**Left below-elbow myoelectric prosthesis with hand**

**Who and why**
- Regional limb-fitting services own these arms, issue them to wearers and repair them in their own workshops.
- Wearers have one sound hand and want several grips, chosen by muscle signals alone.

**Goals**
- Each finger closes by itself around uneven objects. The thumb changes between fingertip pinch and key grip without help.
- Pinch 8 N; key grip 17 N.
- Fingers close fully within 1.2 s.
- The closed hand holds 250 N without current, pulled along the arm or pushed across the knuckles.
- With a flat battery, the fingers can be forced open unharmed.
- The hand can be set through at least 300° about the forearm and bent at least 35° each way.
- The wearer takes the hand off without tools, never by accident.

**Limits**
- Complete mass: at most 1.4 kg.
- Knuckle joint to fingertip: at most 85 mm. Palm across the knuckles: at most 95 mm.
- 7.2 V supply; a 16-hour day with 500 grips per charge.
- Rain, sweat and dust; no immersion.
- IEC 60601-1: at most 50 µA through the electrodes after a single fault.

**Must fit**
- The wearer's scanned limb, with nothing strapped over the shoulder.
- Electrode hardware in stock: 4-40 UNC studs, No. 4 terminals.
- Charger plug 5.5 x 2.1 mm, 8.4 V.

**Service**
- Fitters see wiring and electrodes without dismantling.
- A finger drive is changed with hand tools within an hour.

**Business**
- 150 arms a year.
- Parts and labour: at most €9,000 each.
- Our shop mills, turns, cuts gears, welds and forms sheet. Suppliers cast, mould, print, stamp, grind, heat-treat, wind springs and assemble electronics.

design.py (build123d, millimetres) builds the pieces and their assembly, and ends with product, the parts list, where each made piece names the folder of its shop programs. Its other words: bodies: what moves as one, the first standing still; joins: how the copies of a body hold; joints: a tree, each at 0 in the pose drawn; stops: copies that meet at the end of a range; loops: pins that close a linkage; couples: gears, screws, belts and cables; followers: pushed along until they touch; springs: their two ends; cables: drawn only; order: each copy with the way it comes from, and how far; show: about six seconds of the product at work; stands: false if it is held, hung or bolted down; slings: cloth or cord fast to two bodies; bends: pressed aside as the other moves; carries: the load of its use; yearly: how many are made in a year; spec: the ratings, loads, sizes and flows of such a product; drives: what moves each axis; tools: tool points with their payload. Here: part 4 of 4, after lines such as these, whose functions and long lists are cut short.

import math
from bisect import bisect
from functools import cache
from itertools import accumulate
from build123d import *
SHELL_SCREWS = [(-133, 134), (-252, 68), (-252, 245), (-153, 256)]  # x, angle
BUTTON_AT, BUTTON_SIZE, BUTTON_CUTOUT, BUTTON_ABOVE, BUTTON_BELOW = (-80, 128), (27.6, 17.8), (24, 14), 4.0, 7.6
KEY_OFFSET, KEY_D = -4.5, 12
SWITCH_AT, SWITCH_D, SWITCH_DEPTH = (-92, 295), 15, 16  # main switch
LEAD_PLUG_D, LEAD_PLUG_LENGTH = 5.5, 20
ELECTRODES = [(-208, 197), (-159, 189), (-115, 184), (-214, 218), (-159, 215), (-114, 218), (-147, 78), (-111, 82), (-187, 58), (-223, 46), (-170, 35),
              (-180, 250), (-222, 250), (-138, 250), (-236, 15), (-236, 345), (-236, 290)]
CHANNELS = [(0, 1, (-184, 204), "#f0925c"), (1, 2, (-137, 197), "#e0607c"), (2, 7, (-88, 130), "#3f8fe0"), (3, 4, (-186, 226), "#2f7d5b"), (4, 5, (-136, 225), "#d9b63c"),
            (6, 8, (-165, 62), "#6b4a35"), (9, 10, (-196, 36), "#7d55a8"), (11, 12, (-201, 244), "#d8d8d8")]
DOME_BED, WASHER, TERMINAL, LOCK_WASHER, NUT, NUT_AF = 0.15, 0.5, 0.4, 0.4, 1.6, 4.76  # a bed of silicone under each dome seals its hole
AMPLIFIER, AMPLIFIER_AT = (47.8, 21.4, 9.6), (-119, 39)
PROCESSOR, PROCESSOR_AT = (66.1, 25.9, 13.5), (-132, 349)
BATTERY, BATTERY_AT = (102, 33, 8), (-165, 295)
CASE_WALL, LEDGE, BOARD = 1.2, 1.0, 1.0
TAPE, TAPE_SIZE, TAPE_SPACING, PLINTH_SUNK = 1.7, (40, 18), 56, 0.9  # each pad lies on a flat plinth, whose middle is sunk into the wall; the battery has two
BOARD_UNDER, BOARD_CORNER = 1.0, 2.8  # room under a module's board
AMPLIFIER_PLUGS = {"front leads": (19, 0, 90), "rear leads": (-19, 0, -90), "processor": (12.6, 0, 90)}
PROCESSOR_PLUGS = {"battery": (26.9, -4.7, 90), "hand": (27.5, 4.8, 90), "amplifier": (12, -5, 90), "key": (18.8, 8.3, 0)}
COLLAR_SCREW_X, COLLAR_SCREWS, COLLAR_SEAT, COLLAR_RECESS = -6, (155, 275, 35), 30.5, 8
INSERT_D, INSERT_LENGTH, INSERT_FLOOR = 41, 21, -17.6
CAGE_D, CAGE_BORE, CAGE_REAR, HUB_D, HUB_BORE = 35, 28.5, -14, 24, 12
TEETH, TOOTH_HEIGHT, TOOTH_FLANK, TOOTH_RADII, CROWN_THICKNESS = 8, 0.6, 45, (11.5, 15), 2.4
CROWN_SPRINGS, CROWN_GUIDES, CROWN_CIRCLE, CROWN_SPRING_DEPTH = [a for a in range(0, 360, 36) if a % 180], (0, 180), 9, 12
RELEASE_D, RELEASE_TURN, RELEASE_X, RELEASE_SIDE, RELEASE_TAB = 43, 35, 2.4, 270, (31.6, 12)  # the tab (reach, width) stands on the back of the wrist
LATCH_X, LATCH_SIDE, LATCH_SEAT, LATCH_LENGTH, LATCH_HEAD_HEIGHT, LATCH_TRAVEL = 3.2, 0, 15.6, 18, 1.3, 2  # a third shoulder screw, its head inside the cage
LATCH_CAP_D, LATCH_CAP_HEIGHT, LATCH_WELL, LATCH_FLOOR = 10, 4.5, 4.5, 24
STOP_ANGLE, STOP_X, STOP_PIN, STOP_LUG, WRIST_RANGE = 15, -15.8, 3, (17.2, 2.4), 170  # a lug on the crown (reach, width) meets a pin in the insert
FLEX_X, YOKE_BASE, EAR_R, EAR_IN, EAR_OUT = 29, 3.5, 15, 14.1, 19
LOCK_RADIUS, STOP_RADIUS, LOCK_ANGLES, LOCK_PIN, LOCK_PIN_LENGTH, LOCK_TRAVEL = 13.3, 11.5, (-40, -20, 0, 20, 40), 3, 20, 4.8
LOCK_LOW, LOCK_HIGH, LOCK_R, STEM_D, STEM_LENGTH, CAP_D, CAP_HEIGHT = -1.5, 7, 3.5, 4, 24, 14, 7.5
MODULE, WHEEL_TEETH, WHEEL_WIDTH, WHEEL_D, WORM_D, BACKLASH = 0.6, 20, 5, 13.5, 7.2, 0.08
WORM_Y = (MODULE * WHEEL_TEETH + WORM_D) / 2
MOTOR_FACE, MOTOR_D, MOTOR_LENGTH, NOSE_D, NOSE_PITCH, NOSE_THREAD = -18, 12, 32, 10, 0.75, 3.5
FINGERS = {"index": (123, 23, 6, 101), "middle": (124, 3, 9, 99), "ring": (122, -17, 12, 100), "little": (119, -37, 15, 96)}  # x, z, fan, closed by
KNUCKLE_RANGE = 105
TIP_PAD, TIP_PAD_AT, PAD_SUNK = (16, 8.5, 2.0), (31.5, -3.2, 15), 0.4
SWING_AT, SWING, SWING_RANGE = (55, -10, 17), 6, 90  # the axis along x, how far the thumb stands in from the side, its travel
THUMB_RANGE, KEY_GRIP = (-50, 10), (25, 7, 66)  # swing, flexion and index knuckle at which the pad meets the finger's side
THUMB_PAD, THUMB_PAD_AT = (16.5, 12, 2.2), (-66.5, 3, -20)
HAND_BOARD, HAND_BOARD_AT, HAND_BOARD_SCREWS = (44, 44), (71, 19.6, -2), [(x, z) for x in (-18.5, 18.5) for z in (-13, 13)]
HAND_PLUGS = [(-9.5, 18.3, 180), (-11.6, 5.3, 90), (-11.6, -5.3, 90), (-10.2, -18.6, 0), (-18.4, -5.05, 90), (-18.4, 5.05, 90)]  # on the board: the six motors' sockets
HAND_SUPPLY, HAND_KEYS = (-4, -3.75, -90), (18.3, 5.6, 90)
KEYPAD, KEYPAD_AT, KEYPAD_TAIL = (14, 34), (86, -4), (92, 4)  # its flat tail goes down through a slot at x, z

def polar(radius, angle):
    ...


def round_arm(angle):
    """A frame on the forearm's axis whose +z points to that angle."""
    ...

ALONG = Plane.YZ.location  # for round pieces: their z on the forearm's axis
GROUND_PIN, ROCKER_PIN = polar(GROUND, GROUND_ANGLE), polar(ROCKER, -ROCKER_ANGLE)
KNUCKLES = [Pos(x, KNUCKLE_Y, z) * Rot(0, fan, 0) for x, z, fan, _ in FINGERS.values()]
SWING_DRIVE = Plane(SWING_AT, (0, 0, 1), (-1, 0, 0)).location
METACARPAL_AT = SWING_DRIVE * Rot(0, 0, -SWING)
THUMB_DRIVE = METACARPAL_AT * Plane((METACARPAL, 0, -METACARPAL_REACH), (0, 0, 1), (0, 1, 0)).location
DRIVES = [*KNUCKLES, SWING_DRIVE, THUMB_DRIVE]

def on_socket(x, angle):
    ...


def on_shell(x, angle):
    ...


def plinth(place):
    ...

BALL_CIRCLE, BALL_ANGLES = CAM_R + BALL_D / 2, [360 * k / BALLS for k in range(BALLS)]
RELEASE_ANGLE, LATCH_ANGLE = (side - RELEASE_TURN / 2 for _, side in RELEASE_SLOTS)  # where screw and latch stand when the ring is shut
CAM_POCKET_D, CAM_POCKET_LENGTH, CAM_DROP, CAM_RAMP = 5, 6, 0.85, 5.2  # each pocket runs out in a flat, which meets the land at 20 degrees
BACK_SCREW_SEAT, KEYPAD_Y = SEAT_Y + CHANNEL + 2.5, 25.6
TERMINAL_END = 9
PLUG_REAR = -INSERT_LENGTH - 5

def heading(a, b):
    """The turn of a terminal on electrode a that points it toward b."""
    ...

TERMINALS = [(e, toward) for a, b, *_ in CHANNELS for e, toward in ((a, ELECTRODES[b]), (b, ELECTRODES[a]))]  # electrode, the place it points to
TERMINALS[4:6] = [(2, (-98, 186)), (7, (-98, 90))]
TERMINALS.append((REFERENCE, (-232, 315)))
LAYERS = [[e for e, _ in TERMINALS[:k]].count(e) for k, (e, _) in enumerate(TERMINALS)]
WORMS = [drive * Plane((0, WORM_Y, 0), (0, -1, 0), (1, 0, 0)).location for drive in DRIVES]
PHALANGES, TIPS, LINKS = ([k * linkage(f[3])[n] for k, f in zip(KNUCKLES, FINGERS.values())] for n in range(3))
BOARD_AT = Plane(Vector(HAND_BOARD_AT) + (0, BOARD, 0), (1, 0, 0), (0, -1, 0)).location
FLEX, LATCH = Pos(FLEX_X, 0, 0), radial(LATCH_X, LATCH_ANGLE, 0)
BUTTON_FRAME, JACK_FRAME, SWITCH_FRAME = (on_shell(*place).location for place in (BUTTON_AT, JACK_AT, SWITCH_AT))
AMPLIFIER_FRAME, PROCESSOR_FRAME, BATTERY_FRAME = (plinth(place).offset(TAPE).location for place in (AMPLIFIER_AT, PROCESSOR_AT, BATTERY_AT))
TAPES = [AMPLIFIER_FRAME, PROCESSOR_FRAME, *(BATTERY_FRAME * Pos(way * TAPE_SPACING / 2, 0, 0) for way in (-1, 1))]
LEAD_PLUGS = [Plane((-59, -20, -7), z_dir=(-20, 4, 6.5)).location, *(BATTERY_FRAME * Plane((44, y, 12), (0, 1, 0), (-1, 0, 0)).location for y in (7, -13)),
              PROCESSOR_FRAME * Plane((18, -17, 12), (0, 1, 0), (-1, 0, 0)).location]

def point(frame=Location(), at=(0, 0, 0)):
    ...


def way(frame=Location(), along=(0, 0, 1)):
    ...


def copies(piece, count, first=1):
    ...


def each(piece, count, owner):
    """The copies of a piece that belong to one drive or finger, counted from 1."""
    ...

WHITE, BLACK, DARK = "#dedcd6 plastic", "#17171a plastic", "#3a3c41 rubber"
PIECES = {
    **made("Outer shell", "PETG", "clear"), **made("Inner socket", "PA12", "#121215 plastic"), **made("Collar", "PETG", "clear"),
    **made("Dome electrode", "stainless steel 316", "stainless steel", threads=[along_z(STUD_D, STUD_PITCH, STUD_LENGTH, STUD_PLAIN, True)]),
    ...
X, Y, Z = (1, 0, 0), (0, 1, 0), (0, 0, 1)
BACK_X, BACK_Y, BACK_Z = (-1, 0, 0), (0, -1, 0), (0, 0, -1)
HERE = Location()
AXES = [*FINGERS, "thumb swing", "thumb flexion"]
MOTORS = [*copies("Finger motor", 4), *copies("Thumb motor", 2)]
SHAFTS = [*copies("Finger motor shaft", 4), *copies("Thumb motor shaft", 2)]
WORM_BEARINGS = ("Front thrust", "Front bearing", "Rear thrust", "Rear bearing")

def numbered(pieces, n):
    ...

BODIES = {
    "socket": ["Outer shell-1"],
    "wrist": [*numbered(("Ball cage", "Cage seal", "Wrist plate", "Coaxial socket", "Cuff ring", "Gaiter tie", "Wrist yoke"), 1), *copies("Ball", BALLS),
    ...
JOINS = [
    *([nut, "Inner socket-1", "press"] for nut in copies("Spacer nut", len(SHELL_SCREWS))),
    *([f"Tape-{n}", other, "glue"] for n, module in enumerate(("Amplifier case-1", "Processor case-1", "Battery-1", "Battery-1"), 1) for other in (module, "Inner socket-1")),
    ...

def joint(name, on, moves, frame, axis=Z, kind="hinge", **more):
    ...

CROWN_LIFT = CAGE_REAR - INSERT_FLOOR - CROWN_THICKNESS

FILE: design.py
JOINTS = [
    joint("wrist rotation", "socket", "wrist", ALONG, range=[-WRIST_RANGE, WRIST_RANGE], holds_by=["Toothed crown-1", "Clutch insert-1"]),
    joint("crown", "wrist", "crown", ALONG, kind="slide", range=[0, CROWN_LIFT]),
    # The wearer's thumb presses the button and pushes it round, with about 30 N. It springs out only when the ring is fully shut, and so shows that the hand is locked on
    joint("release", "wrist", "release", ALONG, range=[0, RELEASE_TURN], after={"release latch": LATCH_TRAVEL}, holds_by=["Latch pin-1", "Ball cage-1"]),
    joint("release latch", "release", "latch", LATCH, BACK_Z, "slide", range=[0, LATCH_TRAVEL]),
    joint("wrist flexion", "wrist", "palm", FLEX, range=[LOCK_ANGLES[0], LOCK_ANGLES[-1]], after={"wrist lock": LOCK_TRAVEL}, holds_by=["Lock pin-1", "Wrist yoke-1"]),
    joint("wrist lock", "palm", "lock", FLEX, BACK_Z, "slide", range=[0, LOCK_TRAVEL]),
    *(each_joint for (finger, (*_, closed)), knuckle, tip, link in zip(FINGERS.items(), KNUCKLES, TIPS, LINKS) for each_joint in (
        joint(finger, "palm", f"{finger} phalanx", knuckle, BACK_Z, range=[-closed, KNUCKLE_RANGE - closed]),
        joint(f"{finger} middle joint", f"{finger} phalanx", f"{finger} tip", tip, BACK_Z),
        joint(f"{finger} link", "palm", f"{finger} link", link, BACK_Z))),
    joint("thumb swing", "palm", "metacarpal", SWING_DRIVE, BACK_Z, range=[-SWING, SWING_RANGE]),
    # At the hand's side the thumb lies on the palm from 3 degrees on; its whole range is free once it has swung to the key grip
    joint("thumb flexion", "metacarpal", "thumb", THUMB_DRIVE, range=list(THUMB_RANGE), after={"thumb swing": KEY_GRIP[0], "index": -FINGERS["index"][3]}),
    *(joint(f"{axis} worm", on, f"{axis} worm", worm) for axis, on, worm in zip(AXES, ["palm"] * 5 + ["thumb"], WORMS)),
]

STOPS = [
    *({"joint": "wrist rotation", "at": end, "between": ["Toothed crown-1", "Insert stop-1"]} for end in (-WRIST_RANGE, WRIST_RANGE)),
    {"joint": "crown", "at": 0, "between": ["Toothed crown-1", "Clutch insert-1"]}, {"joint": "crown", "at": CROWN_LIFT, "between": ["Toothed crown-1", "Wrist plate-1"]},
    *({"joint": "release", "at": end, "between": ["Release screw-1", "Ball cage-1"]} for end in (0, RELEASE_TURN)),
    {"joint": "release latch", "at": 0, "between": ["Latch pin-1", "Ball cage-1"]}, {"joint": "release latch", "at": LATCH_TRAVEL, "between": ["Latch button-1", "Release ring-1"]},
    *({"joint": "wrist flexion", "at": end, "between": ["Flexion stop-1", "Wrist yoke-1"]} for end in (LOCK_ANGLES[0], LOCK_ANGLES[-1])),
    *({"joint": "wrist lock", "at": end, "between": ["Lock plate-1", "Chassis-1"]} for end in (0, LOCK_TRAVEL)),
    # Each drive counts its rotor's turns from its open stop, and the count is stored while the worm holds. It finds the stop slowly at its rated 0.6 A, which gives the thumb
    # 1.45 N m against the 0.5 that its covers take, and half of what slips the clutch. Every full opening sets the zero anew, and so puts a slipped digit right
    *({"joint": finger, "at": -closed, "between": [f"Phalanx-{n}", f"Drive housing-{n}"]} for n, (finger, (*_, closed)) in enumerate(FINGERS.items(), 1)),
    {"joint": "thumb swing", "at": -SWING, "between": ["Metacarpal-1", "Drive housing-5"]}, {"joint": "thumb flexion", "at": THUMB_RANGE[0], "between": ["Drive housing-6", "Metacarpal-1"]},
]

SPRINGS = [
    *({"copy": f"Crown spring-{n}", "from": ["crown", point(ALONG * Pos(polar(CROWN_CIRCLE, a)), (0, 0, INSERT_FLOOR + CROWN_THICKNESS))],
       "to": ["wrist", point(ALONG * Pos(polar(CROWN_CIRCLE, a)), (0, 0, CAGE_REAR + CROWN_SPRING_DEPTH))]} for n, a in enumerate(CROWN_SPRINGS, 1)),
    {"copy": "Latch spring-1", "from": ["release", point(LATCH, (0, 0, LATCH_FLOOR))], "to": ["latch", point(LATCH, (0, 0, LATCH_SEAT + LATCH_LENGTH))]},
    {"copy": "Lock spring-1", "from": ["palm", point(FLEX, (0, 0, EAR_OUT))], "to": ["lock", point(FLEX, (0, 0, LOCK_HIGH + STEM_LENGTH))]},
]


# ---- Order of assembly

def put(names, frame=HERE, along=Z, travel=30):
    return {"put": [names] if isinstance(names, str) else list(names), "from": way(frame, along), "travel": travel}


def put_by(name, *moves):
    """Moves (frame, shift), from its place outward."""
    return {"put": [name], "path": [way(frame, shift) for frame, shift in moves]}


def group(name, first, *steps):
    return {"group": name, "steps": [{"put": [first]}, *steps]}


def both_ends(names, frame, travel=20):
    return [put(name, frame, along, travel) for name, along in zip(names, (Z, BACK_Z))]


OUT_OF_ELBOW = (HERE, (-220, 0, 0))


def socket_steps():
    for n, place in enumerate(ELECTRODES):
        stud = on_socket(*place).location
        yield put_by(f"Dome electrode-{n + 1}", (stud, (0, 0, -22)), OUT_OF_ELBOW)
        for name in (f"Stud washer-{n + 1}", *(f"Ring terminal-{k}" for k, (e, _) in enumerate(TERMINALS, 1) if e == n), f"Lock washer-{n + 1}", f"Stud nut-{n + 1}"):
            yield put(name, stud, travel=15)
    for n, place in enumerate(SHELL_SCREWS, 1):
        yield put_by(f"Spacer nut-{n}", (on_shell(*place).location, (0, 0, -26)), OUT_OF_ELBOW)
    yield from (put(f"Tape-{n}", frame) for n, frame in enumerate(TAPES, 1))
    for module, frame in (("amplifier", AMPLIFIER_FRAME), ("processor", PROCESSOR_FRAME)):
        yield group(module, f"{module.title()} case-1", *(put(f"{module.title()} {piece}-1", frame) for piece in ("board", "lid")))
        yield put(f"@{module}", frame)
    yield put("Battery-1", BATTERY_FRAME)
    yield put("Lead plug-1", along=X)
    yield put(copies("Lead plug", 3, 2), PROCESSOR_FRAME)


def drive_steps(n):
    """The bushes are pressed in. The worm goes in with three bearings on it; the bore guides the shims and the 684 after it. Then comes the wheel in its guard."""
    frame = DRIVES[n - 1]
    *bearings, last = (put(numbered((f"{bearing} inner", f"{bearing} outer"), n), frame, along, 20) for bearing, along in zip(WORM_BEARINGS, (X, X, BACK_X, BACK_X)))
    return [*both_ends(each("Axle bush", 2, n), frame), group(f"worm {n}", f"Worm-{n}", *bearings), put(f"@worm {n}", frame, BACK_X, 40),
            put(f"Thrust shim-{n}", frame, BACK_X, 20), last, put(f"Float shim-{n}", frame, BACK_X, 20),
            group(f"wheel {n}", f"Gear guard-{n}", put(f"Worm wheel-{n}", frame, Z, 10)), put(f"@wheel {n}", frame, BACK_Y, 20)]


def axle_steps(n):
    """Each cone centres the wheel, and is turned until its hexagon drops into the cheek."""
    cones, springs, screws = (both_ends(each(piece, 2, n), DRIVES[n - 1]) for piece in ("Clutch cone", "Clutch spring", "Axle screw"))
    return [*cones, put(f"Drive axle-{n}", DRIVES[n - 1], Z, 25), *springs, *screws]


def motor_step(n):
    return {"put": [MOTORS[n - 1], SHAFTS[n - 1]], "path": [way(DRIVES[n - 1], (-9, 0, 0)), way(DRIVES[n - 1], (0, 40, 0))]}


def finger_group(n, finger):
    knuckle, tip, link = KNUCKLES[n - 1], TIPS[n - 1], LINKS[n - 1]
    return group(finger, f"Drive housing-{n}", *drive_steps(n),
                 group(f"{finger} phalanx", f"Phalanx-{n}", put(f"Grip pad-{n}", PHALANGES[n - 1], BACK_Y)), put(f"@{finger} phalanx", PHALANGES[n - 1], X), *axle_steps(n),
                 put_by(f"Link leaf-{n}", (link, (0, 4, 0)), (link, (-50, 0, 0))), put(f"Housing pin-{n}", knuckle),
                 group(f"{finger} tip", f"Fingertip-{n}", put(f"Tip pad-{n}", tip, BACK_Y, 10)), put(f"@{finger} tip", tip, (1, 0.4, 0)),
                 put(f"Middle axle-{n}", knuckle), *both_ends(each("Middle screw", 2, n), knuckle), put(f"Fingertip pin-{n}", knuckle))


ORDER = [
    group("coupling", "Ball cage-1", *(put_by(f"Ball-{n}", (round_arm(a), (0, 0, -4.2)), (HERE, (30, 0, 0))) for n, a in enumerate(BALL_ANGLES, 1)),
          put("Cage seal-1", along=BACK_X), put("Release ring-1", along=X), put_by("Latch pin-1", (LATCH, (0, 0, -25)), (HERE, (20, 0, 0))),
          put("Latch spring-1", LATCH), put("Latch button-1", LATCH),
          group("cam", "Cam sleeve-1", put("Cam seal-1", along=BACK_X), put("Hub seal-1", along=BACK_X)), put("@cam", along=X), put("Release screw-1", round_arm(RELEASE_ANGLE)),
          group("plate", "Wrist plate-1", put("Coaxial socket-1", along=BACK_X)), put("@plate", along=X, travel=35),
          put(copies("Crown spring", len(CROWN_SPRINGS)), along=BACK_X), put("Toothed crown-1", along=BACK_X), put(copies("Crown guide", 2), along=BACK_X),
          put("Cuff ring-1", along=X), put("Wrist yoke-1", along=X), put(copies("Yoke screw", 4), along=X, travel=40)),
    group("palm", "Chassis-1",
          group("thumb base", "Drive housing-5", *drive_steps(5), put("Metacarpal-1", METACARPAL_AT, X), *axle_steps(5)),
          put("@thumb base", along=Y), put(each("Foot screw", 2, 5), along=Y), motor_step(5),
          put("Palm shell-1", along=BACK_Y, travel=40), put(copies("Palm screw", 3), along=BACK_Y), put("Palm pad-1", along=BACK_Y),
          *(step for n, finger in enumerate(FINGERS, 1) for step in (
              finger_group(n, finger), put(f"@{finger}", KNUCKLES[n - 1], X, 70), put(each("Foot screw", 2, n), along=Y), motor_step(n))),
          group("thumb", "Drive housing-6", *drive_steps(6), motor_step(6), put("Thumb body-1", THUMB_DRIVE, BACK_X, 50), put("Thumb screw-1", THUMB_DRIVE, BACK_Y),
                put("Thumb tip-1", THUMB_DRIVE, BACK_X), put("Thumb pad-1", THUMB_DRIVE, BACK_Y)),
          put("@thumb", THUMB_DRIVE, Y), *axle_steps(6), put("Lock plate-1", along=Y)),
    group("hand", "@coupling", put("@palm", along=X, travel=40), *both_ends(copies("Pivot sleeve", 2), HERE, 40), put("Lock pin-1", travel=40), put("Flexion stop-1", along=BACK_Z, travel=40),
          # The leads of the motors and the wrist are plugged in with the back shell held 40 mm open; their slack folds in as it shuts
          group("back", "Back shell-1", put("Keypad-1", along=Y), put(copies("Board insert", 4), along=BACK_Y), put("Hand board-1", along=BACK_Y), put(copies("Board screw", 4), along=BACK_Y)),
          put("@back", along=Y, travel=40), put(copies("Back screw", 3), along=Y, travel=40),
          put("Gaiter-1", along=BACK_X, travel=120), {"put": ["Gaiter tie-1"], "in_place": "tied"}, put("Thumb boot-1", METACARPAL_AT, X, 60), put("Thumb bellows-1", THUMB_DRIVE, BACK_X, 90),
          put("Lock spring-1"), *both_ends(copies("Lock button", 2), HERE, 45)),
    group("socket", "Inner socket-1", *socket_steps()),
    group("forearm", "Outer shell-1", group("ring", "Wrist ring-1", put("Ring cap-1", along=BACK_X)), put("@ring", along=X, travel=50), put("Collar-1", along=X),
          group("button", "Button bezel-1", put("Calibration key-1", BUTTON_FRAME)), put("@button", BUTTON_FRAME),
          put("Charging jack-1", JACK_FRAME), put_by("Jack nut-1", (JACK_FRAME, (0, 0, -14)), OUT_OF_ELBOW), put("Main switch-1", SWITCH_FRAME),
          # With the socket 90 mm short of home, the in-line plugs are joined through the shell's opening. The device cable is drawn out through the ring and plugged on the coaxial plug
          put("@socket", along=BACK_X, travel=230), *(put(f"Shell screw-{n}", on_shell(*place).location) for n, place in enumerate(SHELL_SCREWS, 1)),
          group("insert", "Clutch insert-1", put("Coaxial plug-1", along=BACK_X, travel=35), put("Insert stop-1", round_arm(STOP_ANGLE + 180))), put("@insert", along=X, travel=35),
          *(put(f"Collar screw-{n}", round_arm(a)) for n, a in enumerate(COLLAR_SCREWS, 1))),
    {"put": ["@hand"]},
    # With the release ring turned, the balls sink into the cam's pockets while hand and forearm are pushed together
    {**put("@forearm", along=BACK_X, travel=40), "aside": {f"Ball-{n}": way(round_arm(a), (0, 0, -CAM_DROP)) for n, a in enumerate(BALL_ANGLES, 1)}},
]

# ---- Cables
# Battery rail, 7.2 V, 5 A peak: both poles of the pack (fuse, protection, thermistor) go to the main switch. ON joins them to the processor board, which passes the rail on
#   through the device cable, the coaxial plug and the wrist lead to the hand board. OFF joins them to the charging jack alone, for the arm's own 8.4 V 0.5 A
#   constant-current, constant-voltage medical charger: the jack is dead while the arm runs, and no charger can reach the electrodes.
#   The device cable and the wrist lead have two AWG 28 cores a pole, one to each contact of their plugs, and one for data.
# 3.3 V, 60 mA, from the processor board's step-down converter: its controller and radio, the key and its lamp (flat lead), and the amplifier board (grey cable),
#   which reads the 8 pairs of electrode leads against the black reference lead. Each lead has 100k, so that a fault drives 33 uA at most.
# 3.3 V, 100 mA, from the hand board: its controller, the keypad (flat tail) and, through a switch, the six encoders. Between moves the worms hold and the board sleeps at 3 mA.
# A day of 16 hours takes (31 + 3) mA x 16 h, and 500 grips of 2 s at 1.6 A: 990 of the pack's 1150 mAh.
# Each gear motor has its own 1.3 A driver on the hand board, limited to 1.2 A (0.98 A rms a contact; thumb 0.8 A; a stalled motor then takes 0.7 A from the rail at most),
#   and one flat 6-core lead: three phases, the encoder's supply and its angle signal.
# There is no brake: the worms hold. The main switch is the stop, and cuts the drives whatever the processor does.
# Motors, gears and coupling are sealed and the boards are varnished, but the hand's shells drain instead of keeping water out

def cable(d, finish, *runs):
    """Runs of (body, frame, points), joined end to end."""
    stops = [(body, Vector(point(frame, p))) for body, frame, points in runs for p in points]
    ways = [((stops[min(k + 1, len(stops) - 1)][1] - p).normalized() if k < len(stops) - 1 else Vector()) + ((p - stops[k - 1][1]).normalized() if k else Vector()) for k, (_, p) in enumerate(stops)]
    return {"d": d, "finish": finish, "through": [[body, list(p), [round(v, 4) for v in along.normalized()]] for (body, p), along in zip(stops, ways)]}


def over_socket(*places):
    """A run along the inner socket: x, angle and height over its wall."""
    return "socket", HERE, [on_socket(x, angle).offset(height).origin for x, angle, height in places]


def in_module(place, *points):
    return "socket", plinth(place).offset(TAPE + CASE_WALL + BOARD_UNDER + BOARD).location, points


def in_arm(*points):
    return "socket", HERE, points


def into_plug(n, side=0.0):
    return "socket", LEAD_PLUGS[n - 1], [(side, 0, z) for z in (-2, 0)]


def out_of_plug(n, side=0.0):
    return "socket", LEAD_PLUGS[n - 1], [(side, 0, LEAD_PLUG_LENGTH + z) for z in (0, 2)]


CORE_D = 1.3  # AWG 22, crimped into a Pico-Lock 2.0 plug at the processor


def both_poles(*runs):
    """A red and a black core, side by side."""
    cores, side = [cable(CORE_D, finish, *runs) for finish in ("#b02a25 plastic", BLACK)], Vector(way(BATTERY_FRAME, Y))
    for stops in zip(*(core["through"] for core in cores)):
        along = Vector(stops[0][2])
        side = (side - along * side.dot(along)).normalized()
        for stop, sign in zip(stops, (1, -1)):
            stop[1] = list(Vector(stop[1]) + side * sign * CORE_D / 2)
    return cores


LEAD_D, LEAD_PITCH, SLEEVE_D = 0.8, 1.2, 2.6  # AWG 30, with a coloured shrink sleeve over each terminal


def from_terminal(k, start=TERMINAL_END):
    electrode, toward = TERMINALS[k]
    frame = on_socket(*ELECTRODES[electrode]).location * Pos(0, 0, WASHER + TERMINAL * LAYERS[k] + 1.1) * Rot(0, 0, heading(electrode, toward))
    return "socket", frame, [(start, 0, 0), (TERMINAL_END + 1.5, 0, 0)]


def to_amplifier(end, lane, layer):
    """Through the notch at one end of the case, into the socket behind it."""
    return in_module(AMPLIFIER_AT, *((end * (AMPLIFIER[0] / 2 + out), LEAD_PITCH * lane, 0.9 + LEAD_D * layer) for out in (1.5, -3)))


# From each channel's fork to the amplifier: the end of the case, the lane in its notch, and the way there
EMG_WAYS = [(1, 3, [(-184, 214), (-172, 233), (-140, 238), (-112, 240), (-102, 240)]), (1, 2, [(-137, 207), (-129, 226), (-112, 232), (-102, 231)]),
            (1, -3, [(-87, 80)]), (1, 1, [(-180, 238), (-140, 243), (-112, 246), (-102, 249)]), (1, 0, [(-130, 233), (-112, 236), (-102, 235)]),
            (-1, 3, [(-160, 52)]), (-1, 1, [(-182, 45), (-160, 44)]), (-1, -1, [(-206, 258), (-224, 268), (-226, 287), (-226, 305), (-215, 340), (-190, 10), (-163, 24)])]
BUNDLE, BUNDLE_MIDDLE = [(-90, -12, -20), (-74, -11.3, -19.4), (-66, -11, -18.6), (-55, -10, -15), (-48.5, -9, -4), (-48, -7, 9), (-54, -1, 20), (-66, 7, 24), (-82, 19, 22)], Vector(-75, 0, 2)


def in_bundle(lane, layer):
    """The palm side's four pairs loop through the hollow behind the wrist, in one braided sleeve."""
    core = 2 * lane + layer
    shift = polar(1.85 if core else 0, 360 * core / 7)
    return in_arm(*(p + (0, shift.Y, 0) + (BUNDLE_MIDDLE - p).normalized() * shift.X for p in map(Vector, BUNDLE)))


def emg_leads():
    for channel, ((*_, fork, colour), (end, lane, places)) in enumerate(zip(CHANNELS, EMG_WAYS)):
        for layer in (0, 1):
            electrode, toward = TERMINALS[2 * channel + layer]
            sleeve_end = [a + 0.38 * (b - a) for a, b in zip(ELECTRODES[electrode], toward)] if toward in ELECTRODES else toward
            run = over_socket((*sleeve_end, 1.6), *((*p, 1.2 + LEAD_D * layer) for p in (fork, *places)))
            yield cable(LEAD_D, f"{colour} plastic", from_terminal(2 * channel + layer), run, *[in_bundle(lane, layer)] * (end > 0 <= lane), to_amplifier(end, lane, layer))
            yield cable(SLEEVE_D, f"{colour} plastic", from_terminal(2 * channel + layer, 4.2), over_socket((*sleeve_end, 1.6)))
    yield cable(LEAD_D, BLACK, from_terminal(len(TERMINALS) - 1), over_socket((-227, 327, 1), (-217, 345, 1), (-204, 0, 1), (-190, 14, 1), (-163, 27, 1)), to_amplifier(-1, -3, 0))


def on_hand_board(*points):
    return "palm", BOARD_AT, points


def motor_lead(n):
    """Each has 40 mm of slack: a finger's lies in a fold under its motor."""
    rear, (u, v, _) = MOTOR_FACE - MOTOR_LENGTH, HAND_PLUGS[n]
    plug = on_hand_board((u, v, BOARD + 7), (u, v, BOARD + 4.3))
    if n < 4:
        side = (0, 3, -3, 0)[n]
        fold = [(rear - 2, WORM_Y - 1, 0), (rear - 2, 3.5, side), (rear + 1, 2, side), (rear + 16, 2, side), (rear + 18, 0, side), (rear + 16, -2, side), (rear - 1, -2, side), (rear - 4, 2, side)]
        return cable(0.5, BLACK, ("palm", DRIVES[n], [(rear, WORM_Y, 0), *fold]), plug)
    if n == 4:
        fold = [(rear - 0.9, WORM_Y + 5.5, 0), (rear + 2, WORM_Y + 8.5, 0), (rear + 40, WORM_Y + 8.5, 0), (rear + 43, WORM_Y + 9, 3), (rear + 40, WORM_Y + 9, 6), (rear + 30, WORM_Y + 9, 4)]
        return cable(0.5, BLACK, ("palm", DRIVES[n], [(rear, WORM_Y + 3, 0), *fold]), plug)
    return cable(0.5, BLACK, ("thumb", DRIVES[n], [(rear, WORM_Y, 3), (rear - 1, WORM_Y, 5.5), (rear + 3, WORM_Y, 7), (rear + 7, WORM_Y, 7.1), (-18, WORM_Y, 7.6), (-8, WORM_Y, 7.6)]),
                 ("metacarpal", DRIVES[n], [(2, 6, 10), (7, -4, 10), (8, -15, 10), (8, -23, 4)]),
                 ("palm", HERE, [(66.5, -5, 17), (66, 3, 19), (61, 10, 18), (46, 12, 18), (40, 12, 12), (44, 11, 5)]), plug)


PROCESSOR_END, BATTERY_END = PROCESSOR[0] / 2, BATTERY[0] / 2


def key_core(side):
    """One of the four cores of the key's flat lead, whose slack lies over the processor."""
    x, y, _ = PROCESSOR_PLUGS["key"]
    fold = [(-12, -16, 13), (-18, -11, 15), (-12, -5, 14.5), (PROCESSOR_END - 1, 0, 14.5)]
    yield cable(LEAD_D, "#7a4526 plastic", ("socket", BUTTON_FRAME, [(u, side, 0.7 - BUTTON_BELOW) for u in (KEY_OFFSET - 3, -14)]),
                over_socket((side - 96, 110, 4.5), (side - 89, 75, 5), (side - 87.5, 30, 7)), ("socket", PROCESSOR_FRAME, [(40, side - 17, 10)]), into_plug(4, side))
    yield cable(LEAD_D, "#7a4526 plastic", out_of_plug(4, side), ("socket", PROCESSOR_FRAME, [(u, v + side, w) for u, v, w in fold]),
                in_module(PROCESSOR_AT, (PROCESSOR_END + 2.5, 2 + side, 9.6), (PROCESSOR_END, 3.8 + side, 7.6), (24, 6 + side, 7.6), (x - side, y, 4.3)))


def by_battery(*points):
    return "socket", BATTERY_FRAME, points


def to_switch(x, y):
    return "socket", SWITCH_FRAME, [(x, y, -SWITCH_DEPTH - out) for out in (2, 0)]


RING_COIL = [(-38 + 1.2 * k, *tuple(polar(15, 60 * k))[:2]) for k in range(7)]  # the device cable's slack
CABLES = [
    *emg_leads(),
    cable(5.8, "#85868a plastic", in_arm(*BUNDLE)),
    cable(6.3, "#55565a plastic", in_arm(*BUNDLE[:2])),
    # The grey cable's jacket ends in the amplifier's notch; its cores go on over the front socket
    cable(1.4, BLACK, in_module(AMPLIFIER_AT, (AMPLIFIER_PLUGS["processor"][0], 0, 2.6), (AMPLIFIER_PLUGS["processor"][0] + 3, -0.8, 3.7), (AMPLIFIER[0] / 2 - 2, -2.4, 3.6))),
    cable(3, "#c4c5c9 plastic", in_module(AMPLIFIER_AT, (AMPLIFIER[0] / 2 - 2, -2.4, 3.6), (AMPLIFIER[0] / 2 + 4, -2.4, 3.4)),
          in_arm((-77, 9, 16), (-62, -10, 19), (-50, -17, 15), (-45, -21, 4), (-48.5, -21.5, -6.5)), into_plug(1)),
    cable(3, "#c4c5c9 plastic", out_of_plug(1), in_arm((-81.5, -9, -2), (-79, 2, -9), (-85, 19, -9)),
          in_module(PROCESSOR_AT, (PROCESSOR_END + 3, -0.5, 4.4), (24, -1.5, 4.4), (*PROCESSOR_PLUGS["amplifier"][:2], 3.4))),
    cable(2.4, "#5a3438 plastic", in_module(PROCESSOR_AT, *((x, PROCESSOR_PLUGS["hand"][1], 1.5) for x in (PROCESSOR_END - 3, PROCESSOR_END + 3))),
          in_arm((-83, 20, -4), (-76, 6, -3), (-66, -4, -3), (-52, 0, -6), (-42, 7, -7), *RING_COIL, (-32, 5, 3), (PLUG_REAR, 0, 0))),
    *(half for n in range(4) for half in key_core(LEAD_D * (n - 1.5))),
    # The slack of the battery's lead and of the processor's lies over the battery
    *both_poles(by_battery((BATTERY_END, 12, 3), (BATTERY_END + 4, 12, 3), (BATTERY_END + 7.5, 9.5, 7), (BATTERY_END + 2, 7, 12)), into_plug(2)),
    *both_poles(out_of_plug(2), by_battery((8, 7, 11), (1, 0.5, 10), (8, -6, 10), (16, -6, 10), (BATTERY_END + 2, -6, 10), (BATTERY_END + 8, -6, 2), (BATTERY_END + 10, -5, -5)), to_switch(0, 0)),
    *both_poles(in_module(PROCESSOR_AT, (PROCESSOR_END - 3, PROCESSOR_PLUGS["battery"][1], 1.4), (PROCESSOR_END + 2, -4, 1.6), (PROCESSOR_END + 7, 3, 6), (PROCESSOR_END + 3, 13, 8)), into_plug(3)),
    *both_poles(out_of_plug(3), by_battery((8, -13, 12.5), (1, -6, 13.5), (8, 1, 13.5), (BATTERY_END + 1, 1, 12), (BATTERY_END + 7, 1, 3), (BATTERY_END + 9, 1, -4)), to_switch(-3, 2)),
    *both_poles(("socket", JACK_FRAME, [(0, 0, -13), (0, 0, -15), (-2, 7, -18)]), to_switch(3, -2)),
    cable(2.4, BLACK, ("wrist", HERE, [(8, 1.5, 0), (15, 3.4, 0)]), ("palm", HERE, [(23, 9, 0), (27, 16, 6), (35, 19, 7), (39, 18, -2), (34, 14, -7), (38, 11, -11.5), (45, 11, -10), (50, 11, -5)]),
          on_hand_board((HAND_SUPPLY[0] - 9, HAND_SUPPLY[1] + 3.5, BOARD + 8.5), (*HAND_SUPPLY[:2], BOARD + 2.8))),
    *(motor_lead(n) for n in range(6)),
    cable(0.3, BLACK, ("palm", HERE, [(KEYPAD_TAIL[0] + x, y, KEYPAD_TAIL[1]) for x, y in ((0, KEYPAD_Y), (0, KEYPAD_Y - 2.6), (2.4, HAND_BOARD_AT[1] + 0.5))]),
          on_hand_board((HAND_KEYS[0] + 3.3, HAND_KEYS[1], BOARD + 1))),
]

# One motor serves all six: 36,000 rpm and 0.1 A idle at 7.2 V, 1.91 mN m/A; 0.96 mN m at its rated 0.6 A, 1.3 at 0.8 A and 2.1 at 1.2 A. Its gearhead passes on 78 %, the worm of 20:1 45 %.
# The worm's lead angle, 4.8 degrees, is under its friction angle, so it holds a grip without power.
FINGER_RATING, THUMB_RATING = {"rated": 0.65, "peak": 1.45, "speed": 108}, {"rated": 1.45, "peak": 1.95, "speed": 50}

PINCH = {finger: turn - closed for (finger, (*_, closed)), turn in zip(FINGERS.items(), (42, 46, 62, 72))}
OPEN = {finger: 4 - closed for finger, (*_, closed) in FINGERS.items()}
STRAIGHT = {"wrist rotation": 0, "wrist flexion": 0, "wrist lock": 0}
FIST = {finger: 0 for finger in FINGERS}

product = {
    "name": "Myoelectric below-elbow prosthesis", "yearly": 150, "pieces": PIECES, "bodies": BODIES, "joins": JOINS, "joints": JOINTS, "stops": STOPS, "springs": SPRINGS,
    "loops": [{"between": [f"{finger} link", f"{finger} tip"], "at": point(tip, ROCKER_PIN), "axis": way(tip)} for finger, tip in zip(FINGERS, TIPS)],
    "couples": [{"follows": f"{axis} worm", "drive": axis, "ratio": -WHEEL_TEETH, "between": [f"Worm-{n}", f"Worm wheel-{n}"]} for n, axis in enumerate(AXES, 1)],
    "followers": [{"joint": "crown", "between": ["Toothed crown-1", "Clutch insert-1"], "toward": -1}],
    "drives": [{"joint": axis, "by": [motor, shaft], **rating} for axis, motor, shaft, rating in zip(AXES, MOTORS, SHAFTS, [FINGER_RATING] * 4 + [THUMB_RATING] * 2)],
    "tools": [{"on": "Fingertip-1", "at": point(TIPS[0], TIP_PAD_AT[:2]), "payload_kg": 0.8}, {"on": "Thumb tip-1", "at": point(THUMB_DRIVE, THUMB_PAD_AT[:2]), "payload_kg": 1.7}],
    "slings": [["Gaiter-1", "palm", "wrist"], ["Thumb boot-1", "palm", "thumb"], ["Thumb bellows-1", "thumb", "metacarpal"]],
    "bends": [["Gaiter-1", other] for other in numbered(("Release ring", "Release screw", "Latch pin", "Latch spring", "Latch button"), 1)],
    "cables": CABLES, "order": ORDER,
    "show": [{"move": {**OPEN, "thumb flexion": -35, "thumb swing": 20}, "seconds": 1.1},
             {"move": {**PINCH, "wrist rotation": -60, "thumb swing": 79, "thumb flexion": -18.5, "wrist lock": LOCK_TRAVEL}, "seconds": 1.3},
             {"move": {"wrist flexion": -20}, "seconds": 0.5}, {"move": {"wrist flexion": 0}, "seconds": 0.5},
             {"move": {**OPEN, **STRAIGHT, "thumb swing": KEY_GRIP[0], "thumb flexion": -22}, "seconds": 1.1},
             {"move": {**FIST, **STRAIGHT, "index": KEY_GRIP[2] - FINGERS["index"][3], "thumb flexion": KEY_GRIP[1]}, "seconds": 1.1},
             {"move": {**FIST, **STRAIGHT, "thumb swing": 0, "thumb flexion": 0}, "seconds": 0.7}],
    "carries": [{"on": copies("Phalanx", 4), "newtons": 250, "way": way(along=X)}],
    "stands": False,
    "spec": {"grams": 1250, "volts": 7.2},
}
